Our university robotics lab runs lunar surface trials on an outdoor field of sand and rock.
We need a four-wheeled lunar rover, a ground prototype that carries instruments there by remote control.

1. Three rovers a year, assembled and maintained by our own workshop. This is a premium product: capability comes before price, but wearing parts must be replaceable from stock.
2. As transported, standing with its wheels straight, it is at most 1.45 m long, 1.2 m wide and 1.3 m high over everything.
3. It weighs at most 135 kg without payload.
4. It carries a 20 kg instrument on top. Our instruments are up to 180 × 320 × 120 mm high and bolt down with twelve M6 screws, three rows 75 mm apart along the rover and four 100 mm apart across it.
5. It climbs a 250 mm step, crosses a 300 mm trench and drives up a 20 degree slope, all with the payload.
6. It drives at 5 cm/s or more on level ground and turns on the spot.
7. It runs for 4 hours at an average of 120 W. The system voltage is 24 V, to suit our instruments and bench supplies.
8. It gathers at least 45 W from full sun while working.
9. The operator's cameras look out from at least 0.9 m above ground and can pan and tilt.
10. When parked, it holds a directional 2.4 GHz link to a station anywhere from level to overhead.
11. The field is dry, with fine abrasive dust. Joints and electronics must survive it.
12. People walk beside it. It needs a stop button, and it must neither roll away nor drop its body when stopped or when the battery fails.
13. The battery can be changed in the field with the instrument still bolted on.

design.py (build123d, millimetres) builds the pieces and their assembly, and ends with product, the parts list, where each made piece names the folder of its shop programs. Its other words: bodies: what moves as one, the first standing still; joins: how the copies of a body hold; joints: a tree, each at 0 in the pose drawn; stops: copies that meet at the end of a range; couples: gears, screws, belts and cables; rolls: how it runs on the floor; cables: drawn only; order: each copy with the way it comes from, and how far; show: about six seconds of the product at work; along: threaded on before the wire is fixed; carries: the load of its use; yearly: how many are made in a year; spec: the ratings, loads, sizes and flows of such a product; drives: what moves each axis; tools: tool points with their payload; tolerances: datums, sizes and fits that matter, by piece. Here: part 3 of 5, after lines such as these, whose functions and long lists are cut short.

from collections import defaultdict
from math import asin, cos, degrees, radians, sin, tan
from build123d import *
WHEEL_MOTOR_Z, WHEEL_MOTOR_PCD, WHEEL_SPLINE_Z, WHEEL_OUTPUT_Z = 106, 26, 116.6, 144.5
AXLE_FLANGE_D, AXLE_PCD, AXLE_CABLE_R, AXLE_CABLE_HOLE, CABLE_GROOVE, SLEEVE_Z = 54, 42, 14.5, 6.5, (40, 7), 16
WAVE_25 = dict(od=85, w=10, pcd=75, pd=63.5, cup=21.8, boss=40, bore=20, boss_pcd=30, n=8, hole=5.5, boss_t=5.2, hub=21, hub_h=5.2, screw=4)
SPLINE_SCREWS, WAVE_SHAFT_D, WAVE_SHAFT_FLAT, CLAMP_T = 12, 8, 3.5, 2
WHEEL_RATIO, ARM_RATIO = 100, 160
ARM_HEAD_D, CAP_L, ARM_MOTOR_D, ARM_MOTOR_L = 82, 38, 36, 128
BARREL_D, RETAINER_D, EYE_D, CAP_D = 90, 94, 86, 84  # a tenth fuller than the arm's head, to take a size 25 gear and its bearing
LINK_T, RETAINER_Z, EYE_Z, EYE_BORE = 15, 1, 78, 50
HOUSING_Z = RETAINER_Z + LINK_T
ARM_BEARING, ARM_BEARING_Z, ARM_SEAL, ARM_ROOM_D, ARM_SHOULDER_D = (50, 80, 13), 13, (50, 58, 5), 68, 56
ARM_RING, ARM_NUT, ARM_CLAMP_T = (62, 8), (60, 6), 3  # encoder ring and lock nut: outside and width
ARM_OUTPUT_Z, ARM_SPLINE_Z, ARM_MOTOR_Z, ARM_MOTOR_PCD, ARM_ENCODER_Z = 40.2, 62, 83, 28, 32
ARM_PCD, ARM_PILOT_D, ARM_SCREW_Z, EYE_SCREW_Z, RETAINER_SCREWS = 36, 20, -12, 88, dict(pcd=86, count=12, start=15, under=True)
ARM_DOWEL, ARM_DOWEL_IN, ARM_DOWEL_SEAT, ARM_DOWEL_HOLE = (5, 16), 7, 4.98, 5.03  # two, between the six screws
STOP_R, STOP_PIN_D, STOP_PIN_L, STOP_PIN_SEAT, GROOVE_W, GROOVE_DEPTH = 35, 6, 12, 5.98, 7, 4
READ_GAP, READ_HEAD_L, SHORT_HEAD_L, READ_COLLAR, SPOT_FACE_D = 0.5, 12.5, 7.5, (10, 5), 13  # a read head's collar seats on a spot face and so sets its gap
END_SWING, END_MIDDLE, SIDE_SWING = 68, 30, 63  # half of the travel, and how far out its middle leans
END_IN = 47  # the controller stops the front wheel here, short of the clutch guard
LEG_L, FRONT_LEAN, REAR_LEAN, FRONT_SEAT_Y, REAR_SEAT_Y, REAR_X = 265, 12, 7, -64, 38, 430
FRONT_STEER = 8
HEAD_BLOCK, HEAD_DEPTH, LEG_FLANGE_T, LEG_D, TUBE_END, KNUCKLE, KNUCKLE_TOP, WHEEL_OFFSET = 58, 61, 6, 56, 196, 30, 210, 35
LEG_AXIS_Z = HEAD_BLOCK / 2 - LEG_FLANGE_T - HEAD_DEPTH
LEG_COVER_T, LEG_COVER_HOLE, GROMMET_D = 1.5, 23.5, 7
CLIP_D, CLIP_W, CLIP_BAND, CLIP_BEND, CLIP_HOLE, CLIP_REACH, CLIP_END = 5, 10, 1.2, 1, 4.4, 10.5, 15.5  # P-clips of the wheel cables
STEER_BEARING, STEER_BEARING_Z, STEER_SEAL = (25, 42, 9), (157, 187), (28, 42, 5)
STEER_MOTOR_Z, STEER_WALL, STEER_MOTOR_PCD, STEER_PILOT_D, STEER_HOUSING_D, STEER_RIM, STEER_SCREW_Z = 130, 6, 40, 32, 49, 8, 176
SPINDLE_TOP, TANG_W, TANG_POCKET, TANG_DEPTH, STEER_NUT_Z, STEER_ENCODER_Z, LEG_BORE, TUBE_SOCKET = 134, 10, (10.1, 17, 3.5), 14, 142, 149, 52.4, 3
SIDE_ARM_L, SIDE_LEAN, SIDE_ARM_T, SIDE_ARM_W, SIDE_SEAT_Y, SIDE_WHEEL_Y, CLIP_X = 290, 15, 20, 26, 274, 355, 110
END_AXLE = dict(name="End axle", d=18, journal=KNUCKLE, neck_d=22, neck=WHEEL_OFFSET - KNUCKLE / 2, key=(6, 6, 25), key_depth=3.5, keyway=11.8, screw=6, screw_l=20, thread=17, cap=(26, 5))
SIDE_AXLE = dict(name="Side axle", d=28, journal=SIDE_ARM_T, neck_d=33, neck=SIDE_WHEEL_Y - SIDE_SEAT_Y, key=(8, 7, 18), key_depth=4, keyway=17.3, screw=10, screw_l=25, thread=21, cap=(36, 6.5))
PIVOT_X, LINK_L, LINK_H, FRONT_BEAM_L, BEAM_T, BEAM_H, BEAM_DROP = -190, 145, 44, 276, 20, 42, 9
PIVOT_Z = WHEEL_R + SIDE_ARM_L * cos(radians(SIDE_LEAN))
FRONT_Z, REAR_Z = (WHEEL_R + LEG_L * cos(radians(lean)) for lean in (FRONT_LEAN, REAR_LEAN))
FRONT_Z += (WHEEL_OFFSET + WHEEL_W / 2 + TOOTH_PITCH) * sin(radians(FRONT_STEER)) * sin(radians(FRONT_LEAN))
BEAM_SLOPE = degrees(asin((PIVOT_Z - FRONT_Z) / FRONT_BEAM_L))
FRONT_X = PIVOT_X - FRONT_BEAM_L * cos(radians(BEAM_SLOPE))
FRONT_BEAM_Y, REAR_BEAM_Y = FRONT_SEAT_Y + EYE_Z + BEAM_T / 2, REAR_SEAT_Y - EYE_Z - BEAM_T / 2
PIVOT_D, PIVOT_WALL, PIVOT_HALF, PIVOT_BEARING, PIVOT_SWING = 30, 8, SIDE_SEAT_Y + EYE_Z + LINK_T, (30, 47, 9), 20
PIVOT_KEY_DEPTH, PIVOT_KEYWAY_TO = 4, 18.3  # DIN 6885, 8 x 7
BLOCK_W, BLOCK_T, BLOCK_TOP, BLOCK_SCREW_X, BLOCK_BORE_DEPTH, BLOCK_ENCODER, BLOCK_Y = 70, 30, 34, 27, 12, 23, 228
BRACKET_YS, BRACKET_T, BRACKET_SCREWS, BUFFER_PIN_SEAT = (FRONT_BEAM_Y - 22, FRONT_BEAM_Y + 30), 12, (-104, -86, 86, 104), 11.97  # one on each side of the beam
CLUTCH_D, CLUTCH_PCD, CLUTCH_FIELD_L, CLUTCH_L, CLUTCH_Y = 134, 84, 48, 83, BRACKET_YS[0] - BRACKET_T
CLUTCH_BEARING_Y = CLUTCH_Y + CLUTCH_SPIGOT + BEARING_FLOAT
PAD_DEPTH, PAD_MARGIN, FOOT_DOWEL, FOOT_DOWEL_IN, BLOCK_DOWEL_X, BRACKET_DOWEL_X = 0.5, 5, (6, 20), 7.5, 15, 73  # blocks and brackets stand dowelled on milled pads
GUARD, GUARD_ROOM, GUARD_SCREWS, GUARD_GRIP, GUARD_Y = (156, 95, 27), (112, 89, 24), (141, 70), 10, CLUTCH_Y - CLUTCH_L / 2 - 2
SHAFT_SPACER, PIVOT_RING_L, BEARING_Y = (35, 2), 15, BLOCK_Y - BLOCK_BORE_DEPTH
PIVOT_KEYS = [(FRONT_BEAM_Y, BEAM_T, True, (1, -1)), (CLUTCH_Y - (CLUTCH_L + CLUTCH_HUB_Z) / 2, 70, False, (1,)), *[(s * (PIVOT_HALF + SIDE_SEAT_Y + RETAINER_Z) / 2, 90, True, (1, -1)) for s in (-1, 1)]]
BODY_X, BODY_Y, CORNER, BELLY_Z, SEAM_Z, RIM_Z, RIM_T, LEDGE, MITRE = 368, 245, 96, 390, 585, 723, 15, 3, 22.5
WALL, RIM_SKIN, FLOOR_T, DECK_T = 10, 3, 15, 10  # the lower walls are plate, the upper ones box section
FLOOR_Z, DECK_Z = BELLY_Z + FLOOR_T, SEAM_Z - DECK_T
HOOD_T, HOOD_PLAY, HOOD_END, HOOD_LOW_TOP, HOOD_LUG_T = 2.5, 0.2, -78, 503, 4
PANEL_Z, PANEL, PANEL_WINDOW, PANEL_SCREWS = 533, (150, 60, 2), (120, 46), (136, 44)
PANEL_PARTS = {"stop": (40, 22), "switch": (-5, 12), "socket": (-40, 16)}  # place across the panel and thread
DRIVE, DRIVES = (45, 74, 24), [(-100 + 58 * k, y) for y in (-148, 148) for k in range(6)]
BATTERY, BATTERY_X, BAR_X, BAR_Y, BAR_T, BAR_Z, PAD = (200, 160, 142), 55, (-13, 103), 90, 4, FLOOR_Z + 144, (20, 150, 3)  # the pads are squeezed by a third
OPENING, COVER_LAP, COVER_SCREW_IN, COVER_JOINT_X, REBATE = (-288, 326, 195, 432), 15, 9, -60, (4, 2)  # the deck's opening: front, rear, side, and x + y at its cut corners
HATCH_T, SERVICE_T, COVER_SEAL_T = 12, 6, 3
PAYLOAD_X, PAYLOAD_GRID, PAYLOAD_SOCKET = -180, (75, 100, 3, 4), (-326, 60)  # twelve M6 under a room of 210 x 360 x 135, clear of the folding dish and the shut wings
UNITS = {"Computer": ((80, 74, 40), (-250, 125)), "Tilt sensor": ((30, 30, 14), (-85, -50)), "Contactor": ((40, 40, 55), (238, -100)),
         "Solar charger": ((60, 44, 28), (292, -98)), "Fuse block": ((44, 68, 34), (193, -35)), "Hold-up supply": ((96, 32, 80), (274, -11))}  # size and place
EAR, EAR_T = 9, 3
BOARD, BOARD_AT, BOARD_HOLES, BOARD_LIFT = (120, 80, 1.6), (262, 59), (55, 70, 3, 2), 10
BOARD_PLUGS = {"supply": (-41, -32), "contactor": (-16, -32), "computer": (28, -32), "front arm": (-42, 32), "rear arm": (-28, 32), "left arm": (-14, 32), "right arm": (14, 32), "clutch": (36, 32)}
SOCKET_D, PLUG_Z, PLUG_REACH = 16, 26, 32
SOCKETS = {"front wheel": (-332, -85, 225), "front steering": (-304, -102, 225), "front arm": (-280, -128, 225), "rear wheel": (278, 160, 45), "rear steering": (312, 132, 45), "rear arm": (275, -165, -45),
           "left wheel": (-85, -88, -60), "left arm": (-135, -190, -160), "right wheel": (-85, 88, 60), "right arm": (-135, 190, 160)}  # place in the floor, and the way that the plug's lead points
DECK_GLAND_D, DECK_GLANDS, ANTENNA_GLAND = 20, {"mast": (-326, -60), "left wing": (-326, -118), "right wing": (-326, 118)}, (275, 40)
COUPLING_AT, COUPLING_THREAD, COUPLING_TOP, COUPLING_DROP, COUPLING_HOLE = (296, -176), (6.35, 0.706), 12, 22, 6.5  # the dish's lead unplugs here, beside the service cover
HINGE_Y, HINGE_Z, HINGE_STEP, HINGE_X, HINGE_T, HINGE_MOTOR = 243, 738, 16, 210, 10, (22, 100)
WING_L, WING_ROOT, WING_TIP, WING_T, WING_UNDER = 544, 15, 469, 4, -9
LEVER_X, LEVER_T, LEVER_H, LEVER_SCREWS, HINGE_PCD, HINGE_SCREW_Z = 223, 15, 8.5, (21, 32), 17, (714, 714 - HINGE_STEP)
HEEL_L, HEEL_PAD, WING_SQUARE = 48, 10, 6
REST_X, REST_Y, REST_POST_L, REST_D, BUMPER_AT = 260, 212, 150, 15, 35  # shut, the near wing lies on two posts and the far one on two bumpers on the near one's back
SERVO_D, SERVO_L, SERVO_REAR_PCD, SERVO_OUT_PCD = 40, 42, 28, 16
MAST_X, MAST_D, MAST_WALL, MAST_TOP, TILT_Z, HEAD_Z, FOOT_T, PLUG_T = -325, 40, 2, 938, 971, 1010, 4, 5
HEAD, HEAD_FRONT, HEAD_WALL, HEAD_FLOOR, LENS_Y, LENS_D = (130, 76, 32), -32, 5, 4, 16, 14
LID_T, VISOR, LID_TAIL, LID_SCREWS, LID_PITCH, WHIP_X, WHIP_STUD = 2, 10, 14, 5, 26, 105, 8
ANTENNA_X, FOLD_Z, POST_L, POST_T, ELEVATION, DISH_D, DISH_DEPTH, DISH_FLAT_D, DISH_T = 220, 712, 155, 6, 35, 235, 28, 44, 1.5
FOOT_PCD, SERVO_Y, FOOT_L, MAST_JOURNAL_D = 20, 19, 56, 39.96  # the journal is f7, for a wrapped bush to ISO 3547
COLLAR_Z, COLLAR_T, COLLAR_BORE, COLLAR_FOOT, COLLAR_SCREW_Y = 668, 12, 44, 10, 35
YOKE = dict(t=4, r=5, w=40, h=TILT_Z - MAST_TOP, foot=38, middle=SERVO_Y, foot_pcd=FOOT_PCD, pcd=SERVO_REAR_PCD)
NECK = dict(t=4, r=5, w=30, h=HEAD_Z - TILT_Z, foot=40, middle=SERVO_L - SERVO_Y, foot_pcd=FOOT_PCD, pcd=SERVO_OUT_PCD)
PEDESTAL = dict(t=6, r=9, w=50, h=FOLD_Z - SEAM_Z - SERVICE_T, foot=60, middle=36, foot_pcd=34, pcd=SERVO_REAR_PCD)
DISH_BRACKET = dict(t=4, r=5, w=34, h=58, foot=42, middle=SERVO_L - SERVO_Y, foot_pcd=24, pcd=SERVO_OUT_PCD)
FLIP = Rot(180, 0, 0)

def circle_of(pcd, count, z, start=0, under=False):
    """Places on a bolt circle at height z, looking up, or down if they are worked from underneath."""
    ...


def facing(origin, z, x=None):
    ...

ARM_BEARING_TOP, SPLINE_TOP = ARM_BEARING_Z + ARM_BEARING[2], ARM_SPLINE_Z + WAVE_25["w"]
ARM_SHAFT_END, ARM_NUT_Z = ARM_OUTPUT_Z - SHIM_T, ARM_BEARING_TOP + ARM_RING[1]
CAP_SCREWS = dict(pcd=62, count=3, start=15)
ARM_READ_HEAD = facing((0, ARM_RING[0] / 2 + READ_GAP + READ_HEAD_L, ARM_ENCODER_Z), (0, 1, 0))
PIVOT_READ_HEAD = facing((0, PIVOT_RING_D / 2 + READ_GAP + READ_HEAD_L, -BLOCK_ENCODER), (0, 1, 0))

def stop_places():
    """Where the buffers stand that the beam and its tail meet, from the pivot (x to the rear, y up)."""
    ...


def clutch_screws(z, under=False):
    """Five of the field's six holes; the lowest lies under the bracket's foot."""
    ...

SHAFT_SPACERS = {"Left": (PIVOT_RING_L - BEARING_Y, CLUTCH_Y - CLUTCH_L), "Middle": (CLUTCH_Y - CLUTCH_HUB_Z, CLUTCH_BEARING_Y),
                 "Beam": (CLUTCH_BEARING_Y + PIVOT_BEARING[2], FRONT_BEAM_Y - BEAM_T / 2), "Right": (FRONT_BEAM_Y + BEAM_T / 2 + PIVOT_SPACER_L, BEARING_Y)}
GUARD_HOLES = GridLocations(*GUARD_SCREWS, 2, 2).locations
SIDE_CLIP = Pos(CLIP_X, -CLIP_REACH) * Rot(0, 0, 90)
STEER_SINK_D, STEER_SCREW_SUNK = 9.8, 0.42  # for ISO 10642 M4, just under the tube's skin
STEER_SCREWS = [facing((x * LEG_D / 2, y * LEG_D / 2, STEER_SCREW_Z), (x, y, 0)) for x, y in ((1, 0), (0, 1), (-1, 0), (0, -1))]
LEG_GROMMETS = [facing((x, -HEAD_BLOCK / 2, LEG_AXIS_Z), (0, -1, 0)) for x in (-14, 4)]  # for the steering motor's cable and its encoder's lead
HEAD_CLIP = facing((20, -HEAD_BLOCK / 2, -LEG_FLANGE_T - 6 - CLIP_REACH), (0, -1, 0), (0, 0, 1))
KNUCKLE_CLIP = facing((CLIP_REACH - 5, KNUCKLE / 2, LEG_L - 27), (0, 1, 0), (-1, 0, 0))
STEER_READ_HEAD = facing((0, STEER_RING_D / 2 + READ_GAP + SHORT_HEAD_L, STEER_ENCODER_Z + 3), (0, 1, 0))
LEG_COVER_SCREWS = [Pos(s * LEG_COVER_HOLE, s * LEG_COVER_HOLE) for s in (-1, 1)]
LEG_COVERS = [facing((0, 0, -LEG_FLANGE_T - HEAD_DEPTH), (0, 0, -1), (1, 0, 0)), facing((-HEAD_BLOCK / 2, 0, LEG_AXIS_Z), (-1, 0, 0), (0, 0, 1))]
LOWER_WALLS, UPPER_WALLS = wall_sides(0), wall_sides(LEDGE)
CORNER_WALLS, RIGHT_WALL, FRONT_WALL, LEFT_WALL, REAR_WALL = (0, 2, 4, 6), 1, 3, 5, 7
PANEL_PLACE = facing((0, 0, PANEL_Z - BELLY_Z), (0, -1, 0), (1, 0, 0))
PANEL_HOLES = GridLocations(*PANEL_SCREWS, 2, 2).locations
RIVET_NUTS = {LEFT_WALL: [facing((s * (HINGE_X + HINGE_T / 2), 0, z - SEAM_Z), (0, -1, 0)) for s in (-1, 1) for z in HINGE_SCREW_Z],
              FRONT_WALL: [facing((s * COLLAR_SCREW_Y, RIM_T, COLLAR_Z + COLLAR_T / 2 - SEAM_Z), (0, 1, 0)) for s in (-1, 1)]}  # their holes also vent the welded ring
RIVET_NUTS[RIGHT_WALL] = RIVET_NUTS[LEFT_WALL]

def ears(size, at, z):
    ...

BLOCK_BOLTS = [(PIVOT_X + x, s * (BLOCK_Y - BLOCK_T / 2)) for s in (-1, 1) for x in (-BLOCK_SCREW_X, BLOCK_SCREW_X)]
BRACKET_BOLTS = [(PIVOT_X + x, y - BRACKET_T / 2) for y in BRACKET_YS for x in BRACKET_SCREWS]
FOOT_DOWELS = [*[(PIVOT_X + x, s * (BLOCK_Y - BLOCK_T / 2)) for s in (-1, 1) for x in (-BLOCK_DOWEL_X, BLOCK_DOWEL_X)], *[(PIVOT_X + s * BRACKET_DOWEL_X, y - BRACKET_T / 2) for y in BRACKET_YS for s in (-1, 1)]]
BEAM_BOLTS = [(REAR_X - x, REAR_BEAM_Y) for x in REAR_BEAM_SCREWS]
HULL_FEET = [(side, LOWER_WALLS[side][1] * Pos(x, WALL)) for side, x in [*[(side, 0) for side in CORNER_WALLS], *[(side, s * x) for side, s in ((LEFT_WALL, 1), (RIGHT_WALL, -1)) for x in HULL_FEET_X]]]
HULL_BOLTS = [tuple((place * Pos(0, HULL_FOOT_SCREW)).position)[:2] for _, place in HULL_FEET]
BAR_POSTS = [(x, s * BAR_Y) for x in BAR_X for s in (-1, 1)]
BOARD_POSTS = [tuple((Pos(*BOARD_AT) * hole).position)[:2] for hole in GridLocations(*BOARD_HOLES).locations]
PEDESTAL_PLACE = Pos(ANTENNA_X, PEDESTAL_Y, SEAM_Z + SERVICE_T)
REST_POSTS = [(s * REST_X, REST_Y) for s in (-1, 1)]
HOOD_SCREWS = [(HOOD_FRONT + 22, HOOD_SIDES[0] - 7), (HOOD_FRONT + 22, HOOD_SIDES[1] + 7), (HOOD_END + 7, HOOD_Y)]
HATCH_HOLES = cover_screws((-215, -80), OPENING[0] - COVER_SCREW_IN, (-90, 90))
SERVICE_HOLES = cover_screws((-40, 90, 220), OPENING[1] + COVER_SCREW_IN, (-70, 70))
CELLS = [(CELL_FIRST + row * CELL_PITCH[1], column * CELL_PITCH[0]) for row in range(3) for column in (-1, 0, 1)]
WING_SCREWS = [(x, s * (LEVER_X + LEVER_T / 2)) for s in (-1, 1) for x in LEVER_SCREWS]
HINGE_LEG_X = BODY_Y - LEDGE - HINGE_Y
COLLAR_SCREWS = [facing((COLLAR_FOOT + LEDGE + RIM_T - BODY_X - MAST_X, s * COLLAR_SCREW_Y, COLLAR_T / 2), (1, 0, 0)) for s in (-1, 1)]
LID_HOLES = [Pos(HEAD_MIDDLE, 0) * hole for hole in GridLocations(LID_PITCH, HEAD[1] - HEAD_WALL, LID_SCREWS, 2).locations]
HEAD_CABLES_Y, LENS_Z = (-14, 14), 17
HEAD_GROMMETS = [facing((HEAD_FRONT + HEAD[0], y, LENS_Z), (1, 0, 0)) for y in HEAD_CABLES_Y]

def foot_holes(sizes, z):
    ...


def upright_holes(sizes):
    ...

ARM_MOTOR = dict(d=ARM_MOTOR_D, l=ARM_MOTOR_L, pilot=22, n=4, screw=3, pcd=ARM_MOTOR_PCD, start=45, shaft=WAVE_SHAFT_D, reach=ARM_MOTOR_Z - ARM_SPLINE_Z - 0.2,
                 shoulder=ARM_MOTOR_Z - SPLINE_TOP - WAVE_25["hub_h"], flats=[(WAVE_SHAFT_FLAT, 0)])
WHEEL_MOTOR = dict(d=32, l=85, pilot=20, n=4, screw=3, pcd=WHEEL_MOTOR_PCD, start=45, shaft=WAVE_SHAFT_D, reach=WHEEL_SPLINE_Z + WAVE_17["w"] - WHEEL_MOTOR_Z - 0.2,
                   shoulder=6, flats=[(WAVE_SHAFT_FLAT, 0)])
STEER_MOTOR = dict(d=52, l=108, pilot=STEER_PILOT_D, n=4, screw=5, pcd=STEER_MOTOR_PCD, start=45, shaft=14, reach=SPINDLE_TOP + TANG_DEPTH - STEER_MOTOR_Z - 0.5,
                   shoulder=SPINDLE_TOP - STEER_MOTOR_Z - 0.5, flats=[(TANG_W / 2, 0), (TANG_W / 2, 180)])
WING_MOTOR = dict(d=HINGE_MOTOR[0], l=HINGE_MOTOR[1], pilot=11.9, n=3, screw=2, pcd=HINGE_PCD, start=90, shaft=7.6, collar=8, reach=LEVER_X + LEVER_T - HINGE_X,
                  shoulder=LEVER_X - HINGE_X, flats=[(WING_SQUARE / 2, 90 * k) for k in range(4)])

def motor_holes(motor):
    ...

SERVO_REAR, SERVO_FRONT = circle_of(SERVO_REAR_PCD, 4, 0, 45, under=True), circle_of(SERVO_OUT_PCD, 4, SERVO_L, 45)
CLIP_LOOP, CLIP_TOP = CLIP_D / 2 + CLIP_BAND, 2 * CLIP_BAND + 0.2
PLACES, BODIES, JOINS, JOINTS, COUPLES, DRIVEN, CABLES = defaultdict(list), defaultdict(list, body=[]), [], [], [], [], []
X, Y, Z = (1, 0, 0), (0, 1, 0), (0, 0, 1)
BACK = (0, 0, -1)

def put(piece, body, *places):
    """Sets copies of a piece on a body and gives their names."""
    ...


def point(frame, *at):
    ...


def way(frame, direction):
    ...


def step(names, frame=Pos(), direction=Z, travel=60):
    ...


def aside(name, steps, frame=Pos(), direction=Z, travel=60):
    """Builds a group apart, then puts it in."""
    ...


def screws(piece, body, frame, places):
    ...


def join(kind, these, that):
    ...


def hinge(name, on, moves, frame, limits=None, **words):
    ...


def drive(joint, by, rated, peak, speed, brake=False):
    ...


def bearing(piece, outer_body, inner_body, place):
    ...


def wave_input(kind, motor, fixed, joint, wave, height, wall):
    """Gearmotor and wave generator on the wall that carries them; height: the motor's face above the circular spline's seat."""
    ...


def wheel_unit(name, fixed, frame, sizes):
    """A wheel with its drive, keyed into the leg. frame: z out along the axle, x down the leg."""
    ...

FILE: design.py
def arm_actuator(name, fixed, moving, frame, arm, retainer, retainer_place, clock, pin_angle, eye_t, limits):
    """Steps that build one arm actuator, and steps that screw it to its beam or outer link. frame: z toward the motor, x along the beam; clock turns the housing."""
    joint, housing_place = name + " arm", frame * Rot(0, 0, clock)
    wave, head_place = frame * Pos(0, 0, ARM_SPLINE_Z), housing_place * ARM_READ_HEAD
    holder, seal = put(retainer, fixed, retainer_place), put("Arm seal", fixed, frame * Pos(0, 0, RETAINER_Z + 2))
    pin = put("Stop pin", fixed, frame * Rot(0, 0, pin_angle) * Pos(STOP_R, 0, 1 - GROOVE_DEPTH))
    shaft, dowels = put("Arm shaft", moving, arm), put("Arm dowel", moving, *[arm * place for place in circle_of(ARM_PCD, 2, ARM_DOWEL_IN - ARM_DOWEL[1])])
    flexspline, boss = put("Arm flexspline", moving, arm * Pos(0, 0, ARM_SPLINE_Z)), arm * Pos(0, 0, ARM_OUTPUT_Z + WAVE_25["boss_t"])
    adaptor = put("Motor adaptor", fixed, frame)
    unit, plug, motor_steps = wave_input("Arm", ARM_MOTOR, fixed, joint, wave, ARM_MOTOR_Z - ARM_SPLINE_Z, 5)
    join("press", seal + pin, holder)
    join("press", dowels, shaft)
    cap_place, outside = frame * Pos(0, 0, EYE_Z + eye_t), BARREL_D / 2
    hinge(joint, fixed, moving, frame if name in ("front", "rear") else facing(frame.position, Y), limits)
    COUPLES.append({"follows": joint + " rotor", "drive": joint, "ratio": ARM_RATIO * (1 if name == "left" else -1), "between": plug + flexspline, "unit": True})
    drive(joint, unit, 87, 220, 5, brake=True)
    cable(3, (fixed, head_place, (0, 0, READ_COLLAR[1]), Z), (fixed, housing_place, (0, outside + 15, ARM_ENCODER_Z + 12), Z), (fixed, housing_place, (0, outside + 7, 100), Z),
          (fixed, housing_place, (0, outside, 142)), (fixed, housing_place, (0, 32, 168), Z), (fixed, housing_place, (0, ARM_MOTOR_D / 2, 180), (0, -1, 0)))
    return [step(put("Arm housing", fixed, housing_place)), step(bearing("Arm bearing", fixed, moving, frame * Pos(0, 0, ARM_BEARING_Z)), frame, BACK, 15),
            *aside(name + " arm shaft", [step(shaft), step(dowels, frame, BACK, 12)], frame, BACK, 35),
            *aside(name + " retainer", [step(holder), step(seal, frame, BACK, 12), step(pin, frame, BACK, 15)], frame, BACK, 30),
            screws("Cap screw M3x16", fixed, retainer_place, circle_of(z=RETAINER_Z + 5, **RETAINER_SCREWS)),
            step(put("Arm encoder ring", moving, arm * Pos(0, 0, ARM_BEARING_TOP)), frame, Z, 50), step(put("Arm lock nut", moving, arm * Pos(0, 0, ARM_NUT_Z)), frame, Z, 45),
            step(put("Arm friction shim", moving, arm * Pos(0, 0, ARM_SHAFT_END)), frame, Z, 40), step(flexspline, frame, Z, 40), step(put("Arm flexspline clamp", moving, boss), frame, Z, 35),
            screws("Cap screw M5x20", moving, boss, circle_of(WAVE_25["boss_pcd"], WAVE_25["n"], ARM_CLAMP_T)), step(put("Arm circular spline", fixed, wave), frame, Z, 15),
            step(put("Encoder read head", fixed, head_place), head_place, Z, 25), *aside(name + " arm motor", [step(adaptor), *motor_steps], frame, Z, 25)], [
            screws("Cap screw M4x35", fixed, frame, circle_of(WAVE_25["pcd"], SPLINE_SCREWS, EYE_SCREW_Z)),
            step(put("Motor cap", fixed, cap_place), frame, Z, 125), screws("Cap screw M3x45", fixed, cap_place, circle_of(z=CAP_L, **CAP_SCREWS))]


def p_clip(body, place):
    screw = place * Pos(CLIP_REACH, 0, CLIP_TOP)
    return [step(put("P-clip", body, place), place, Z, 10), step(put("Washer M4", body, screw), place, Z, 10), screws("Cap screw M4x12", body, screw, [Pos(0, 0, 0.8)])]


def cable(d, *through, finish="gold"):
    """through: (body, frame, place in it) and, where it matters, the cable's direction there."""
    CABLES.append({"d": d, "finish": finish, "through": [[body, point(frame, *at), *[way(frame, v) for v in heading]] for body, frame, at, *heading in through]})


def end_unit(name, fixed, frame, beam_name, lean, steered=0):
    """The front or rear suspension: its actuator on the beam, and apart from that its leg and its wheel. frame: y down."""
    leg, knuckle, beam = name + " leg", name + " knuckle", put(beam_name, fixed, frame * Pos(0, 0, EYE_Z))
    arm = frame * Rot(0, 0, 90 + lean)
    steer = arm * facing((0, 0, LEG_AXIS_Z), X, Z)
    actuator, closing = arm_actuator(name, fixed, leg, frame, arm, "Bearing retainer", frame * Rot(0, 0, END_MIDDLE), -END_MIDDLE, END_MIDDLE - 90, BEAM_T,
                                     [max(END_MIDDLE - lean + s * END_SWING, -END_IN) for s in (-1, 1)])
    turned = steer * Rot(0, 0, steered)
    head, tube, face = put("Leg head", leg, arm), put("Leg tube", leg, steer), steer * Pos(0, 0, STEER_MOTOR_Z) * FLIP
    unit = put("Steering gearmotor case", leg, face) + put("Steering gearmotor shaft", knuckle, face * Rot(0, 0, -steered))
    shaft = put("Steering spindle", knuckle, turned)
    housing, seal = put("Steering bearing housing", leg, steer), put("Steering seal", leg, steer * Pos(0, 0, TUBE_END + STEER_RIM - 1) * FLIP)
    upper, lower = (bearing("Steering bearing", leg, knuckle, steer * place) for place in (Pos(0, 0, STEER_BEARING_Z[0]), Pos(0, 0, STEER_BEARING_Z[1] + STEER_BEARING[2]) * FLIP))
    head_place = steer * STEER_READ_HEAD
    grommets = put("Grommet", leg, *[arm * place for place in LEG_GROMMETS])
    join("weld", tube, head)  # TIG
    join("press", grommets, head)
    join("press", seal, housing)
    spindle = [step(shaft), *aside(name + " steering bearings", [step(housing), step(lower, steer, Z, 20), step(seal, steer, Z, 10), step(upper, steer, BACK, 12)], steer, BACK, 80),
               step(put("Steering encoder ring", knuckle, steer * Pos(0, 0, STEER_ENCODER_Z)), steer, BACK, 30), step(put("Steering lock nut", knuckle, steer * Pos(0, 0, STEER_NUT_Z)), steer, BACK, 20)]
    leg_steps = [step(head), step(tube, steer, Z, 10), step(unit, steer, BACK, 185), step(grommets, arm * LEG_GROMMETS[0], Z, 10), screws("Cap screw M5x12", leg, face * Pos(0, 0, -STEER_WALL), motor_holes(STEER_MOTOR)),
                 *aside(name + " spindle", spindle, steer, Z, 75), *[screws("Countersunk screw with thread lock M4x8", leg, steer * place, [Pos(0, 0, -STEER_SCREW_SUNK)]) for place in STEER_SCREWS],
                 step(put("Steering read head", leg, head_place), head_place, Z, 15), *p_clip(leg, arm * HEAD_CLIP), *p_clip(knuckle, turned * KNUCKLE_CLIP)]
    fitting = [step(put("Leg flange", leg, arm), arm, BACK, 10), *aside(leg, leg_steps, arm, BACK, 10), screws("Cap screw M6x20", leg, arm, circle_of(ARM_PCD, 6, ARM_SCREW_Z, 30, under=True))]
    for cover in LEG_COVERS:
        fitting += [step(put("Leg head cover", leg, arm * cover), arm * cover, Z, 10), screws("Button screw with thread lock M3x6", leg, arm * cover * Pos(0, 0, LEG_COVER_T), LEG_COVER_SCREWS)]
    hinge(name + " steering", leg, knuckle, steer, (-180, 180))  # the multi-turn encoder keeps it to half a turn each way, for the wheel's cable; unpowered, the brake holds it
    drive(name + " steering", unit, 45, 60, 15, brake=True)
    axle_frame = turned * facing((WHEEL_OFFSET, 0, LEG_L), X, Z)
    FRAMES[name] = frame, arm, steer, turned, axle_frame
    return beam, [*actuator, step(beam, frame, Z, 135), *closing], fitting, wheel_unit(name, knuckle, axle_frame, END_AXLE)

def side_unit(name, s):
    """A side suspension between its two links, and its wheel. s: -1 on the left, 1 on the right."""
    fixed, leg = "front carriage", name + " leg"
    frame = facing((PIVOT_X + LINK_L, s * SIDE_SEAT_Y, PIVOT_Z), (0, s, 0), (-1, 0, 0))
    arm = facing(frame.position, (0, s, 0), (sin(radians(SIDE_LEAN)), 0, -cos(radians(SIDE_LEAN))))
    steps, closing = arm_actuator(name, fixed, leg, frame, arm, "Inner link", frame, 90 + 90 * s, 90 * s, LINK_T, (SIDE_LEAN - SIDE_SWING, SIDE_LEAN + SIDE_SWING))
    steps += [step(put("Side arm", leg, arm), arm, BACK, 12), screws("Cap screw M6x20", leg, arm, circle_of(ARM_PCD, 6, ARM_SCREW_Z, 30, under=True)), *p_clip(leg, arm * SIDE_CLIP)]
    links = [step(put("Link spacer", fixed, frame * Pos(LINK_L, 0, HOUSING_Z)), frame, Z, 85), step(put("Outer link", fixed, frame * Pos(0, 0, EYE_Z)), frame, Z, 135)]
    axle_frame = arm * Pos(SIDE_ARM_L, 0, SIDE_AXLE["neck"])
    FRAMES[name] = frame, arm, axle_frame
    return [*aside(name + " suspension", steps, frame, Z, 95), *links, *closing], wheel_unit(name, leg, axle_frame, SIDE_AXLE)  # the outer link is screwed on only when the pivot shaft lines it up


def socket_place(name):
    """z points down out of the floor, x along the plug's lead."""
    x, y, angle = SOCKETS[name]
    return Pos(x, y, BELLY_Z) * Rot(0, 0, angle) * FLIP


def chassis():
    """The floor with both carriages, the legs and the wheels."""
    front, pivot, world = "front carriage", Pos(PIVOT_X, 0, PIVOT_Z), Pos()
    slope = (cos(radians(BEAM_SLOPE)), 0, sin(radians(BEAM_SLOPE)))
    front_frame, rear_frame = facing((FRONT_X, FRONT_SEAT_Y, FRONT_Z), Y, slope), facing((REAR_X, REAR_SEAT_Y, REAR_Z), (0, -1, 0), (-1, 0, 0))
    floor, shaft = put("Floor", "body", Pos(0, 0, BELLY_Z)), put("Pivot shaft", front, pivot)
    bracket_place, cheek_place, clutch_place = (pivot * facing((0, y, 0), (0, -1, 0), X) for y in (*BRACKET_YS, CLUTCH_Y))
    clutch = put("Clutch field", "body", clutch_place) + put("Clutch armature", front, clutch_place)
    hinge("carriage pivot", "body", front, pivot * facing((0, 0, 0), Y), (-PIVOT_SWING, PIVOT_SWING), holds_by=clutch)  # the clutch locks it unless the computer asks for release; the hold-up supply keeps it locked if the battery fails
    beam, front_actuator, front_leg, front_wheel = end_unit("front", front, front_frame, "Front beam", FRONT_LEAN + BEAM_SLOPE, FRONT_STEER)
    rear_beam, rear_actuator, rear_leg, rear_wheel = end_unit("rear", "body", rear_frame, "Rear beam", REAR_LEAN)
    sides = [side_unit("left", -1), side_unit("right", 1)]
    keys = [[step(put(f"Pivot key {length}", front, pivot * facing((s * (PIVOT_D / 2 - PIVOT_KEY_DEPTH), y, 0), (s, 0, 0), Y)), world, (s, 0, 0), 12) for s in key_sides] for y, length, _, key_sides in PIVOT_KEYS]
    spacers = {name: put(f"{name} shaft spacer", front, pivot * facing((0, start, 0), Y)) for name, (start, _) in SHAFT_SPACERS.items()}
    bracket, cheek = put("Clutch bracket", "body", bracket_place), put("Clutch bracket", "body", cheek_place)
    pins = put("Buffer pin", "body", *[bracket_place * Pos(p.X, p.Y, BRACKET_T) * FLIP for p in stop_places()])
    buffers = put("Stop buffer", "body", *[bracket_place * Pos(p.X, p.Y, BRACKET_YS[0] - FRONT_BEAM_Y - BEAM_T / 2) for p in stop_places()])
    join("press", pins, bracket)
    join("press", pins, cheek)
    for buffer, pin, at in zip(buffers, pins, (PIVOT_SWING, -PIVOT_SWING)):
        join("press", [buffer], [pin])
        STOPS.append({"joint": "carriage pivot", "at": at, "between": beam + [buffer]})
    middle_bearing = bearing("Pivot bearing", "body", front, pivot * facing((0, CLUTCH_BEARING_Y, 0), Y))
    seal, seal_track = put("Pivot seal", "body", cheek_place * Pos(0, 0, 1)), put("Pivot spacer", front, pivot * facing((0, FRONT_BEAM_Y + BEAM_T / 2, 0), Y))
    blanks = put("Blanking plug", "body", *[cheek_place * place for place in clutch_screws(0, under=True)])
    join("press", seal + blanks, cheek)
    clutch_steps = [step(bracket), step(pins, world, Y, 20), step(buffers, world, Y, 40), step(clutch, world, (0, -1, 0), 10),
                    screws("Cap screw M8x25", "body", bracket_place, clutch_screws(0, under=True))]
    ring = put("Pivot encoder ring", front, pivot * facing((0, -BEARING_Y, 0), Y))
    near, blocks = (0, -1, 0), []
    carriage = [step(shaft), *keys[0], *aside("front suspension", front_actuator, world, Y, PIVOT_HALF + 120),
                *[step(part, world, near, PIVOT_HALF + 20) for part in (spacers["Beam"], middle_bearing, spacers["Middle"])],
                *keys[1], *aside("clutch", clutch_steps, world, near, PIVOT_HALF + 50), step(seal_track, world, Y, PIVOT_HALF), step(spacers["Right"], world, Y, PIVOT_HALF),
                *aside("second bracket", [step(cheek), step(seal, cheek_place, Z, 15), step(blanks, cheek_place, BACK, 10)], world, Y, PIVOT_HALF), step(spacers["Left"], world, near, PIVOT_HALF), step(ring, world, near, 170)]
    for s, key, (suspension, _) in zip((-1, 1), keys[2:], sides):
        face = pivot * facing((0, s * BLOCK_Y, 0), (0, s, 0), (-s, 0, 0))
        block, foam = put("Pivot block", "body", face), put("Block seal", "body", face * Pos(0, FLOOR_Z - PIVOT_Z))
        join("glue", foam, block)
        blocks.append(block)
        carriage += [*aside(f"pivot block {s + 2}", [step(block), step(bearing("Pivot bearing", "body", front, face * Pos(0, 0, -BLOCK_BORE_DEPTH)), face, Z, 15), step(foam, face, Z, 10)], face, Z, 175),
                     step(put("Pivot spacer", front, face * Pos(0, 0, PIVOT_BEARING[2] - BLOCK_BORE_DEPTH)), face, Z, 150), *key, *suspension,
                     step(put("Pivot cap", front, face * Pos(0, 0, PIVOT_HALF - BLOCK_Y)), face, Z, 10)]
    FRAMES["pivot read head"] = head_place = pivot * facing((0, -BLOCK_Y, 0), near, X) * PIVOT_READ_HEAD
    carriage += [step(put("Encoder read head", "body", head_place), world, Z, 20), step(put("Tie rod", front, pivot * facing((0, TIE_ROD_L / 2, 0), Y)), world, Y, TIE_ROD_L + 5)]
    carriage += [step(put("Nylon-insert nut M8", front, pivot * facing((0, s * (PIVOT_HALF + 4), 0), (0, s, 0))), world, (0, s, 0), 15) for s in (-1, 1)]
    under, guard = lambda places: [Pos(*p, BELLY_Z) * FLIP for p in places], Pos(PIVOT_X, GUARD_Y, BELLY_Z)
    dowels = put("Foot dowel", "body", *[Pos(*p, FLOOR_Z - PAD_DEPTH + FOOT_DOWEL_IN - 0.5) * FLIP for p in FOOT_DOWELS])
    join("press", dowels, floor)
    for k, foot in enumerate([*blocks, bracket, cheek]):
        join("press", dowels[2 * k:2 * k + 2], foot)
    top = Pos(0, 0, FLOOR_Z)
    hood, hood_foam, floor_foam = put("Beam hood", "body", top), put("Hood seal", "body", top), put("Floor seal", "body", top)
    beam_foam = put("Beam seal", "body", facing((BODY_X - WALL, REAR_BEAM_Y, FLOOR_Z), X, Y))
    join("glue", hood_foam, hood)
    join("glue", floor_foam, floor)
    join("glue", beam_foam, rear_beam)
    return [step(floor), step(floor_foam, travel=15), step(put("Bulkhead socket", "body", *map(socket_place, SOCKETS)), world, BACK, 20),
            *aside("carriages", carriage, world, Z, 330), screws("Cap screw M6x25", "body", world, under(BLOCK_BOLTS + BRACKET_BOLTS)), step(dowels, world, BACK, 25),
            *aside("beam hood", [step(hood), step(hood_foam, world, (-1, 0, 0), 10)], travel=130), screws("Cap screw M3x10", "body", top, [Pos(*p, HOOD_LUG_T) for p in HOOD_SCREWS]),
            *aside("rear suspension", rear_actuator), screws("Cap screw M8x30", "body", world, under(BEAM_BOLTS)), step(beam_foam, travel=50), step(put("Clutch guard", "body", guard), world, BACK, 30),
            screws("Cap screw M4x16", "body", guard * Pos(0, 0, -GUARD_GRIP) * FLIP, GUARD_HOLES), *front_leg, *rear_leg, *front_wheel, *rear_wheel, *sides[0][1], *sides[1][1]]


def equipment():
    """What stands on the floor."""
    units = [*[(name, *unit) for name, unit in UNITS.items()], *[("Servo drive", DRIVE, at) for at in DRIVES]]
    lifted = Pos(0, 0, FLOOR_Z + BOARD_LIFT)
    return [step([copy for name, _, at in units for copy in put(name, "body", Pos(*at, FLOOR_Z))], travel=120),
            screws("Cap screw M3x8", "body", Pos(), [ear for _, size, at in units for ear in ears(size, at, FLOOR_Z + EAR_T)]),
            step(put("Board standoff", "body", *[Pos(*p, FLOOR_Z) for p in BOARD_POSTS]), travel=15), step(put("Brake board", "body", lifted * Pos(*BOARD_AT))),
            screws("Button screw with thread lock M3x6", "body", lifted, [Pos(*p, BOARD[2]) for p in BOARD_POSTS]),
            step(put("Battery frame", "body", Pos(BATTERY_X, 0, FLOOR_Z)), travel=70),
            step(put("Battery standoff", "body", *[Pos(*p, FLOOR_Z + BAR_T) for p in BAR_POSTS]), travel=15)]


def battery():
    """It goes in last, through the deck's opening."""
    steps = [step(put("Battery", "body", Pos(BATTERY_X, 0, FLOOR_Z)), travel=RIM_Z - FLOOR_Z + 40)]
    for k, x in enumerate(BAR_X):
        bar, pad = put("Battery bar", "body", Pos(x, 0, BAR_Z)), put("Battery pad", "body", Pos(x, 0, BAR_Z - PAD[2]))
        join("glue", pad, bar)
        steps += aside(f"battery bar {k + 1}", [step(bar), step(pad, direction=BACK, travel=5)], travel=RIM_Z - BAR_Z + 40)
    return [*steps, {**screws("Cap screw M5x12", "body", Pos(), [Pos(*p, BAR_Z + BAR_T) for p in BAR_POSTS]), "travel": RIM_Z - BAR_Z + 40}]


def covers():
    """The hatch, the service cover with the antenna, and the plugs of the legs."""
    top, out = Pos(0, 0, SEAM_Z), RIM_Z - SEAM_Z + 40
    hatch, foam = put("Hatch", "body", top), put("Joint seal", "body", top * Pos(COVER_JOINT_X - 1 + COVER_SEAL_T / 2, 0, 1))
    join("glue", foam, hatch)
    service = [step(put("Service cover", "body", top)), step(put("Deck gland", "body", top * Pos(*ANTENNA_GLAND, SERVICE_T)), travel=12), *antenna()]
    return [{"group": "hatch", "steps": [step(hatch), step(foam, direction=X, travel=10)]}, {"put": ["@hatch"], "path": [[0, 0, 20], [15, 0, 0], [0, 0, out], [0, -HINGE_Y - WING_TIP - BODY_Y, 0]]},
            {**screws("Cap screw M5x20", "body", top, [Pos(*p, HATCH_T) for p in HATCH_HOLES]), "travel": out}, *aside("service cover", service, travel=out),
            {**screws("Cap screw M5x16", "body", top, [Pos(*p, SERVICE_T) for p in SERVICE_HOLES]), "travel": out}, step(put("Angled plug", "body", *map(socket_place, SOCKETS)), direction=BACK, travel=12)]


def servo(joint, on, moves, frame, limits, turn=0):
    """A bought servo actuator along z of frame, its output turned so far."""
    unit = put("Servo actuator case", on, frame) + put("Servo actuator output", moves, frame * Rot(0, 0, turn))
    hinge(joint, on, moves, frame, limits)  # the range is the controller's; the actuator has no end stop
    drive(joint, unit, 3.5, 8, 60)
    return unit


def bracket_servo(joint, on, moves, bracket, sizes, limits):
    """A servo actuator screwed to the inner face of a bracket's upright; gives its frame and its steps."""
    frame = bracket * facing((0, 0, sizes["h"]), (0, -1, 0), X)
    return frame, [step(servo(joint, on, moves, frame, limits), frame, Z, 30), screws("Cap screw M3x12" if sizes["t"] > 4 else "Cap screw M3x10", on, bracket, upright_holes(sizes))]


def mast():
    base, top = Pos(MAST_X, 0, SEAM_Z), Pos(MAST_X, 0, MAST_TOP)
    foot_place, yoke, head = base * Pos(0, 0, SERVO_L), top * Pos(0, SERVO_Y), Pos(MAST_X, 0, HEAD_Z)
    neck, lid = head * Pos(0, SERVO_Y - SERVO_L) * FLIP, head * Pos(0, 0, HEAD[2])
    pan = servo("mast pan", "body", "mast", base, (-170, 170))
    foot, tube, plug = put("Mast foot", "mast", foot_place), put("Mast tube", "mast", foot_place * Pos(0, 0, FOOT_L)), put("Mast plug", "mast", top * Pos(0, 0, -PLUG_T))
    _, tilt_steps = bracket_servo("head tilt", "mast", "head", yoke, YOKE, (-45, 60))
    housing, cameras = put("Camera housing", "head", head), put("Camera", "head", *[head * facing((HEAD_FRONT + HEAD_WALL, s * LENS_Y, LENS_Z), (-1, 0, 0), Y) for s in (-1, 1)])
    join("glue", foot + plug, tube)
    grommets = put("Grommet", "head", *[head * place for place in HEAD_GROMMETS])
    join("glue", cameras, housing)
    join("press", grommets, housing)
    lid_steps = [step(put("Camera lid", "head", lid)), step(put("Whip antenna", "head", lid * Pos(WHIP_X, 0, LID_T)), travel=12), step(put("Nut M5", "head", lid * Pos(WHIP_X, 0) * FLIP), lid, BACK, 10)]
    head_steps = [step(housing), step(grommets, head, X, 10), {"put": cameras, "path": [[12, 0, 0], [0, 0, 35]]}, step(put("Head neck", "head", neck), head, BACK, 10),
                  screws("Cap screw M3x8", "head", neck, foot_holes(NECK, NECK["t"])), *aside("camera lid", lid_steps, travel=15), screws("Cap screw M2.5x6", "head", lid * Pos(0, 0, LID_T), LID_HOLES)]
    collar_place, under = Pos(MAST_X, 0, COLLAR_Z), base * Pos(0, 0, -DECK_T)
    collar, bush = put("Mast collar", "body", collar_place), put("Mast bush", "body", collar_place)
    join("press", bush, collar)
    collar_steps = [*aside("mast collar", [step(collar), step(bush, travel=15)], travel=RIM_Z - COLLAR_Z + 10), screws("Cap screw M4x20", "body", collar_place, COLLAR_SCREWS)]
    return [step(pan, travel=20), step(put("Large washer M3", "body", *[under * place for place in SERVO_REAR]), direction=BACK, travel=10),
            screws("Cap screw M3x16", "body", under * Pos(0, 0, -0.8), SERVO_REAR), step(foot, travel=20),
            screws("Cap screw M3x10", "mast", foot_place, circle_of(SERVO_OUT_PCD, 4, FOOT_T, 45)), *collar_steps, step(tube, travel=45), step(plug, travel=25), step(put("Mast yoke", "mast", yoke), travel=10),
            screws("Cap screw M3x10", "mast", yoke, foot_holes(YOKE, YOKE["t"])), *tilt_steps, *aside("camera head", head_steps, head, (0, -1, 0), 20), screws("Cap screw M3x10", "head", neck, upright_holes(NECK))]


def antenna():
    pedestal = put("Antenna pedestal", "body", PEDESTAL_PLACE)
    fold, fold_steps = bracket_servo("antenna fold", "body", "antenna post", PEDESTAL_PLACE, PEDESTAL, (0, 90))
    post = fold * Pos(0, 0, SERVO_L) * Rot(0, 0, 90)
    elevation = post * Pos(POST_L, 0, POST_T)
    unit = servo("dish elevation", "antenna post", "dish", elevation, (ELEVATION - 180, ELEVATION + 15), -ELEVATION)
    aim = facing(point(elevation, 0, 0, SERVO_L), (cos(radians(ELEVATION)), 0, -sin(radians(ELEVATION))), (sin(radians(ELEVATION)), 0, cos(radians(ELEVATION))))
    bracket = aim * Pos(0, 0, -DISH_BRACKET["h"])
    dish = bracket * Pos(0, -DISH_BRACKET["middle"]) * FLIP
    FRAMES["antenna"] = fold, elevation, dish
    dish_steps = [step(put("Dish bracket", "dish", bracket)), step(put("Dish", "dish", dish), dish, Z, 10), screws("Button screw with thread lock M3x6", "dish", dish, circle_of(DISH_BRACKET["foot_pcd"], 4, DISH_T, 45)),
                  step(put("Dish feed", "dish", dish * Pos(0, 0, DISH_T)), dish, Z, 15), step(put("Dish feed nut", "dish", dish * Pos(0, 0, -DISH_BRACKET["t"]) * FLIP), dish, BACK, 10)]
    steps = [step(put("Antenna post", "antenna post", post)), step(unit, elevation, Z, 10), screws("Cap screw M3x12", "antenna post", elevation * Pos(0, 0, -POST_T), SERVO_REAR),
             *aside("dish", dish_steps, elevation, Z, 10), screws("Cap screw M3x10", "dish", bracket, upright_holes(DISH_BRACKET))]
    return [step(pedestal, travel=20), screws("Cap screw M4x12", "body", PEDESTAL_PLACE, foot_holes(PEDESTAL, PEDESTAL["t"])), *fold_steps, *aside("antenna", steps, fold, Z, 10),
            {**screws("Cap screw M3x12", "antenna post", post, circle_of(SERVO_OUT_PCD, 4, POST_T, 45)), "travel": DISH_D / 2 + 30}]


def wing(name, s, lift, wall, rests):
    """A wing on its two gearmotors; shut, it lies on rests. Gives its steps and the bumpers on its back. frame: x toward the tip, z up."""
    body, frame = name + " wing", facing((0, s * HINGE_Y, HINGE_Z + lift), Z, (0, s, 0))
    across = frame * Rot(90, 0, 0)  # x toward the tip, y up, z along the hinge
    plate_place, steps = frame * Pos(0, 0, WING_UNDER), []
    for e in (-1, 1):
        face = across * Pos(0, 0, e * HINGE_X) * Rot(0, 90 + 90 * e, 0)
        bracket, lever = (across * Pos(0, 0, e * (x + t / 2) - t / 2) for x, t in ((HINGE_X, HINGE_T), (LEVER_X, LEVER_T)))
        holder, bush, heel = put("Hinge bracket", "body", bracket), put("Hinge bush", "body", face * Pos(0, 0, -HINGE_T)), put("Wing lever", body, lever)
        join("press", bush, holder)
        unit = put("Wing gearmotor case", "body", face) + put("Wing gearmotor shaft", body, face)
        hinge_steps = [step(holder), step(bush, face, BACK, 10), step(unit, face, Z, 35), screws("Cap screw M2x16", "body", face * Pos(0, 0, -HINGE_T), motor_holes(WING_MOTOR)),
                       step(heel, face, BACK, 20), screws("Set screw with thread lock M4x5", body, lever, [facing((0, WING_SQUARE / 2 + 5, LEVER_T / 2), Y)])]
        steps += [*aside(f"{name} hinge {e + 2}", hinge_steps, frame, X, 30),
                  screws("Cap screw M4x20", "body", bracket, [facing((HINGE_LEG_X + HINGE_T, z - HINGE_Z - lift, HINGE_T / 2), X) for z in HINGE_SCREW_Z])]
    plate, cells = put("Wing plate", body, plate_place), put("Solar panel", body, *[plate_place * Pos(*at, WING_T) * Rot(0, 0, 90) for at in CELLS])
    join("glue", cells, plate)  # silicone
    hinge(body, "body", body, across, (0, 180))
    STOPS.extend([{"joint": body, "at": 0, "between": heel + wall}, {"joint": body, "at": 180, "between": plate + rests[:1]}])
    drive(body, unit, 6.8, 7.6, 6, brake=True)  # two gearmotors of 3.4 N m turn the wing together and one is named for both; forced by hand, their clutches slip at 3.8 N m each
    FRAMES[body] = frame
    panel, bumpers = [step(plate), step(cells, travel=10)], []
    if not lift:
        bumpers = put("Wing bumper", body, *[plate_place * Pos(BUMPER_AT, e * REST_X) * FLIP for e in (-1, 1)])
        join("glue", bumpers, plate)
        panel.append(step(bumpers, direction=BACK, travel=10))
    return [*steps, *aside(body, panel, travel=30), screws("Button screw M3x12", body, plate_place, [Pos(*p, WING_T) for p in WING_SCREWS])], bumpers


def hull():
    """The welded walls and deck, with all that they carry, lowered over the floor."""
    deck = put("Deck", "body", Pos(0, 0, DECK_Z))
    names = {RIGHT_WALL: ("right", "side"), FRONT_WALL: ("front", "front"), LEFT_WALL: ("left", "side"), REAR_WALL: ("rear", "rear")}
    steps, tiers = [step(deck)], []
    for tier, (word, walls, z) in enumerate((("Lower", LOWER_WALLS, BELLY_Z), ("Upper", UPPER_WALLS, SEAM_Z))):
        tiers.append([put(f"{word} {names.get(side, ('corner', 'corner'))[tier]} wall", "body", Pos(0, 0, z) * place) for side, (_, place) in enumerate(walls)])
        for side, wall in enumerate(tiers[-1]):
            steps.append(step(wall, walls[side][1], (0, -1, 0), 40))
            join("weld", wall, deck)  # TIG, from inside
            join("weld", wall, tiers[-1][side - 1])
    for side, place in HULL_FEET:
        foot = put("Hull foot", "body", Pos(0, 0, FLOOR_Z) * place)
        join("weld", foot, tiers[0][side])  # TIG
        steps.append(step(foot, direction=BACK, travel=40))
    for side, places in RIVET_NUTS.items():
        places = [Pos(0, 0, SEAM_Z) * UPPER_WALLS[side][1] * place for place in places]
        nuts = put("Rivet nut M4", "body", *places)
        join("stake", nuts, tiers[1][side])
        steps.append(step(nuts, places[0], Z, 15))
    fittings = put("Deck gland", "body", *[Pos(*p, SEAM_Z) for p in DECK_GLANDS.values()]) + put("Bulkhead socket", "body", Pos(*PAYLOAD_SOCKET, SEAM_Z)) + put("Dish coupling", "body", Pos(*COUPLING_AT, SEAM_Z))
    posts, rests = (put(piece, "body", *[Pos(*p, z) for p in REST_POSTS]) for piece, z in (("Rest post", SEAM_Z), ("Rest buffer", SEAM_Z + REST_POST_L)))
    foam = put("Cover seal", "body", Pos(0, 0, SEAM_Z - REBATE[1]))
    join("glue", foam, deck)
    panel = Pos(0, 0, BELLY_Z) * LOWER_WALLS[REAR_WALL][1] * PANEL_PLACE
    panel_steps = [step(put("Switch panel", "body", panel))]
    for piece, (x, d) in zip(("Stop button", "Main switch", "Bench socket"), PANEL_PARTS.values()):
        panel_steps += [step(put(piece, "body", panel * Pos(x, 0, PANEL[2])), panel, Z, 55), step(put(piece + " nut", "body", panel * Pos(x, 0) * FLIP), panel, BACK, 55)]
    FRAMES["panel"] = panel
    steps += [step(foam, travel=15), step(fittings + posts, travel=20), {"put": put("Dish coupling nut", "body", Pos(*COUPLING_AT, SEAM_Z - DECK_T) * FLIP), "path": [[0, 0, -30], [-70, 0, 0], [0, 0, -200]]}, step(rests + put("Socket cap", "body", Pos(*PAYLOAD_SOCKET, SEAM_Z)), travel=15), *aside("switch panel", panel_steps, panel, Z, 55),
              screws("Cap screw M4x10", "body", panel * Pos(0, 0, PANEL[2]), PANEL_HOLES), *mast()]
    near_wing, bumpers = wing("left", -1, 0, tiers[1][LEFT_WALL], rests)
    far_wing, _ = wing("right", 1, HINGE_STEP, tiers[1][RIGHT_WALL], bumpers)
    return [*aside("hull", steps, travel=190), screws("Cap screw M8x30", "body", Pos(), [Pos(*p, BELLY_Z) * FLIP for p in HULL_BOLTS]), *near_wing, *far_wing]


TIE_ROD_L, TREADS, STOPS, FRAMES = 2 * PIVOT_HALF + 30, [], [], {}
ORDER = [*chassis(), *equipment(), *hull(), *battery(), *covers()]


# ---------------------------------------------------------------- harness
# Rails
#   Battery, 25.6 V, protected at 80 A: battery -> fuse block, in 10 mm2. The solar charger and the bench socket feed it through 5 A fuses.
#   Drive rail, 24 V, 65 A at every peak together: 70 A fuse -> contactor of 100 A, in 10 mm2 -> two fuses of 35 A -> two rows of six servo drives (30 and 35 A at most), chained in 6 mm2 with the CAN pair.
#   Held rail, 24 V, 3.5 A: its own 10 A fuse at the battery -> main switch -> hold-up supply -> brake board -> clutch (2 A), 5 V converter, contactor coil and, through the auxiliary contact, the arm brakes.
#     It stays on in a stop and when a drive fuse blows. If the battery cuts out or the main switch is opened, the hold-up supply sounds its buzzer and keeps the clutch locked for 25 minutes;
#     the computer switches it off only once all four wheels stand on the ground. The board locks the clutch unless the computer asks for release, so a restart doesn't free it.
#   5 V, 2 A: brake board -> computer -> cameras, tilt sensor and pivot encoder.
# Loads
#   Four wheel motors (5 A peak), two steering motors (3 A), four arm motors (7 A): each on its own servo drive, with its sensor and brake cores in the same cable, through a keyed plug under the floor.
#   Arm and steering output encoders: a short lead to the motor's plug, and on in its cable to the drive.
#   Four arm brakes (0.2 A): brake board -> the arm's drive terminals -> two cores of the arm cable. Wheel, steering and wing brakes (0.1 A): the brake output of their drive. All close when the contactor drops.
#   Clutch (2 A): brake board -> a lead of its own. Its latched Micro-Fit 3.0 plug fits neither the brakes' XH sockets nor the supply's VH
#   Wing motors (0.5 A): the two of a wing on one drive. Solar panels: nine in series on each wing (54 V open, 0.6 A); a two-core lead joins the first and the last to the wing's own input of the charger.
#   Servo actuators of mast and antenna (1 A) and the payload's socket (3 A): drive rail and CAN from the nearest drive, with a 3 A fuse in each plug
#   Tilt sensor: 5 V and ground in a lead from the computer; the CAN pair from the front wheel's drive.
#   Cameras: to the computer. Whip and dish feed: a coaxial lead from each one's stud to the radio. The dish's has a coupling in the deck, so that the service cover lifts off without a reach under the hatch. The deck glands are split, so the camera and whip leads go in with their plugs on.
#   Stop button: both contacts in series with the contactor's coil; the computer's radio watchdog holds the coil through the brake board.

WORLD, RISE = Pos(), 26
DRIVE_OF = dict(zip(["front wheel", "front steering", "front arm", "left wheel", "left arm", "left wing", "right arm", "right wheel", "right wing", "rear wheel", "rear steering", "rear arm"], DRIVES))


def fixed_at(x, y, z, *heading):
    return "body", WORLD, (x, y, z), *heading


def drive_terminal(name, dx=0, dy=0):
    """A place on a drive's terminals; dy counts outward."""
    x, y = DRIVE_OF[name]
    return x + dx, y + (dy if y > 0 else -dy), FLOOR_Z + DRIVE[2]


def unit_terminal(name, dx=0, dy=0):
    size, (x, y) = UNITS[name]
    return x + dx, y + dy, FLOOR_Z + size[2]


def board_terminal(name):
    x, y = BOARD_PLUGS[name]
    return BOARD_AT[0] + x, BOARD_AT[1] + y, FLOOR_Z + BOARD_LIFT + BOARD[2]


def across(start, end, height, via=(), falls=False):
    """From over start, along at that height above the floor and down onto end. falls: it comes from above."""
    height += FLOOR_Z
    path = [Vector(*p[:2], height) for p in (start, *via, end)]
    first, last = (path[1] - path[0]).normalized(), (path[-1] - path[-2]).normalized()
    bend = min(RISE, (path[-1] - path[0]).length / 2)
    level = [fixed_at(*(path[0] + first * bend), tuple(first)), *[fixed_at(*p) for p in path[1:-1]], fixed_at(*(path[-1] - last * bend), tuple(last))]
    return [fixed_at(*start[:2], height + (bend if falls else -bend), BACK if falls else Z), *(level if bend == RISE else level[:1]), fixed_at(*end[:2], height - bend, BACK), fixed_at(*end, BACK)]


def lead(d, start, end, height, via=(), finish="black rubber"):
    cable(d, fixed_at(*start, Z), *across(start, end, height, via), finish=finish)


def into_plug(name):
    return [("body", socket_place(name), (PLUG_REACH + out, 0, PLUG_Z), (-1, 0, 0)) for out in (4, 0)]


def through_deck(name, angle, end, height, via=()):
    """angle: where the cable lies in its gland."""
    (x, y), z = (DECK_GLANDS[name], SEAM_Z) if name in DECK_GLANDS else (ANTENNA_GLAND, SEAM_Z + SERVICE_T)
    at = (x + 4 * cos(radians(angle)), y + 4 * sin(radians(angle)))
    return [fixed_at(*at, z + 26, BACK), fixed_at(*at, SEAM_Z - 12, BACK), *across(at, end, height, via, falls=True)]


def past_battery(y):
    """Leads from the rear to the front keep clear of the battery's way out."""
    return [(BATTERY_X + s * (BATTERY[0] / 2 + 25), y) for s in (1, -1)]


def from_wheel_motor(body, axle_frame):
    return [(body, axle_frame, (0, -AXLE_CABLE_R, z), BACK) for z in (WHEEL_MOTOR_Z - WHEEL_MOTOR["l"], -2)]


def through_clip(body, place, toward):
    return [(body, place, (0, k * toward * (CLIP_W / 2 + 1), CLIP_LOOP), (0, toward, 0)) for k in (-1, 1)]


# Slack for the arm's whole swing, above the steered wheel's track
SERVICE_LOOPS = {"front wheel": [(-416, -76, 350), (-420, -118, 336), (-392, -138, 350)], "front steering": [(-420, -156, 350), (-394, -184, 346), (-360, -170, 356)], "front arm": [(-392, -92, 334), (-372, -176, 332), (-336, -190, 350)],
                 "rear wheel": [(378, 50, 350), (366, 130, 336), (352, 200, 344), (324, 204, 358)], "rear steering": [(384, 128, 352), (380, 172, 346), (358, 176, 358)], "rear arm": [(385, -205, 345), (335, -222, 350)]}
# The steering encoder's lead leaves its head sideways and is taped flat to the leg, under the sweep of the steered wheel
TAPED_LEAD_R, TAPED_LEAD_Z = LEG_D / 2 + 1.7, (STEER_READ_HEAD.position.Z - READ_COLLAR[0] / 2, 100, 50)

def suspension_cables():
    inboard, up_the_leg = (0, -1, 0), (-1, 0, 0)
    for name, fixed in (("front", "front carriage"), ("rear", "body")):
        frame, arm, steer, turned, axle_frame = FRAMES[name]
        leg, knuckle = name + " leg", name + " knuckle"
        to_plug = lambda key: [*[fixed_at(*p) for p in SERVICE_LOOPS[f"{name} {key}"]], *into_plug(f"{name} {key}")]
        cable(5, *from_wheel_motor(knuckle, axle_frame), (knuckle, turned, (17, 19, LEG_L - 3)), *through_clip(knuckle, turned * KNUCKLE_CLIP, -1), (knuckle, turned, (-6, 38, 204)),
              (leg, steer, (-54, 50, 130), BACK), (leg, steer, (-4, 44, 62)), *through_clip(leg, arm * HEAD_CLIP, 1),  # the bow between the clips is the slack for half a turn each way
              (leg, arm, (-2, -43, -12)), (leg, arm, (16, -54, -1), X), *to_plug("wheel"))
        motor_back, (power_x, sensor_x) = STEER_MOTOR_Z - STEER_MOTOR["l"], (place.position.X for place in LEG_GROMMETS)
        cable(5, (leg, arm, (motor_back, 0, LEG_AXIS_Z), up_the_leg), (leg, arm, (2, 0, LEG_AXIS_Z), up_the_leg), (leg, arm, (power_x, -18, LEG_AXIS_Z), inboard), (leg, arm, (power_x, -31, LEG_AXIS_Z), inboard),
              (leg, arm, (-4, -49, LEG_AXIS_Z - 10)), (leg, arm, (28, -54, LEG_AXIS_Z - 24)), *to_plug("steering"))
        crossing = [(fixed, frame, p) for p in ((12, 52, 168), (44, 60, 110), (62, 62, 20))] if name == "front" else [(fixed, frame, (20, 56, 205))]  # over the wheel it stays near the arm's axis
        cable(6, (fixed, frame, (0, ARM_MOTOR_D / 2, 195), Y), *crossing, *to_plug("arm"))
        cable(3, *[(leg, steer, (0, TAPED_LEAD_R, z), BACK) for z in TAPED_LEAD_Z],
              (leg, arm, (sensor_x + 11, -42, LEG_AXIS_Z), up_the_leg), *[(leg, arm, (sensor_x, y, LEG_AXIS_Z), Y) for y in (-31, -21)], (leg, arm, (motor_back, -10, LEG_AXIS_Z), X))
    for name, s, over_edge in (("left", -1, (76, 20, 7)), ("right", 1, (82, -22, 4))):
        frame, arm, axle_frame = FRAMES[name]
        leg, (wheel_x, wheel_y, _), (arm_x, arm_y, _) = name + " leg", SOCKETS[name + " wheel"], SOCKETS[name + " arm"]
        cable(5, *from_wheel_motor(leg, axle_frame), (leg, axle_frame, (-2, -22, -30)), (leg, axle_frame, (-50, -24, -68)), (leg, arm, (190, -22, 6), up_the_leg),
              *through_clip(leg, arm * SIDE_CLIP, 1), (leg, arm, over_edge), (leg, arm, (72, -42 * s, -22), BACK), (leg, arm, (100, -44 * s, -62)),  # round the arm's rear edge, away from the links
              fixed_at(wheel_x + 110, wheel_y + s * 104, 298), fixed_at(wheel_x + 54, wheel_y + s * 78, 296), fixed_at(wheel_x + 34, wheel_y + s * 58, 345), *into_plug(name + " wheel"))
        under_link = [(x, -s * drop, z) for x, drop, z in ((4, 40, 165), (30, 46, 118), (80, 30, 88), (135, 30, 50), (165, 36, -8))]  # it crosses before the pivot, where the arm never swings
        cable(6, ("front carriage", frame, (0, -s * ARM_MOTOR_D / 2, 195), (0, -s, 0)), *[("front carriage", frame, p) for p in under_link], fixed_at(arm_x - 66, arm_y + s * 34, 370), *into_plug(name + " arm"))
    for name, height in (("front wheel", 100), ("front steering", 108), ("front arm", 117), ("rear wheel", 100), ("rear steering", 108), ("rear arm", 117),
                         ("left wheel", 70), ("left arm", 80), ("right wheel", 70), ("right arm", 80)):
        lead(6, (*SOCKETS[name][:2], FLOOR_Z), drive_terminal(name, 0, 24), height)
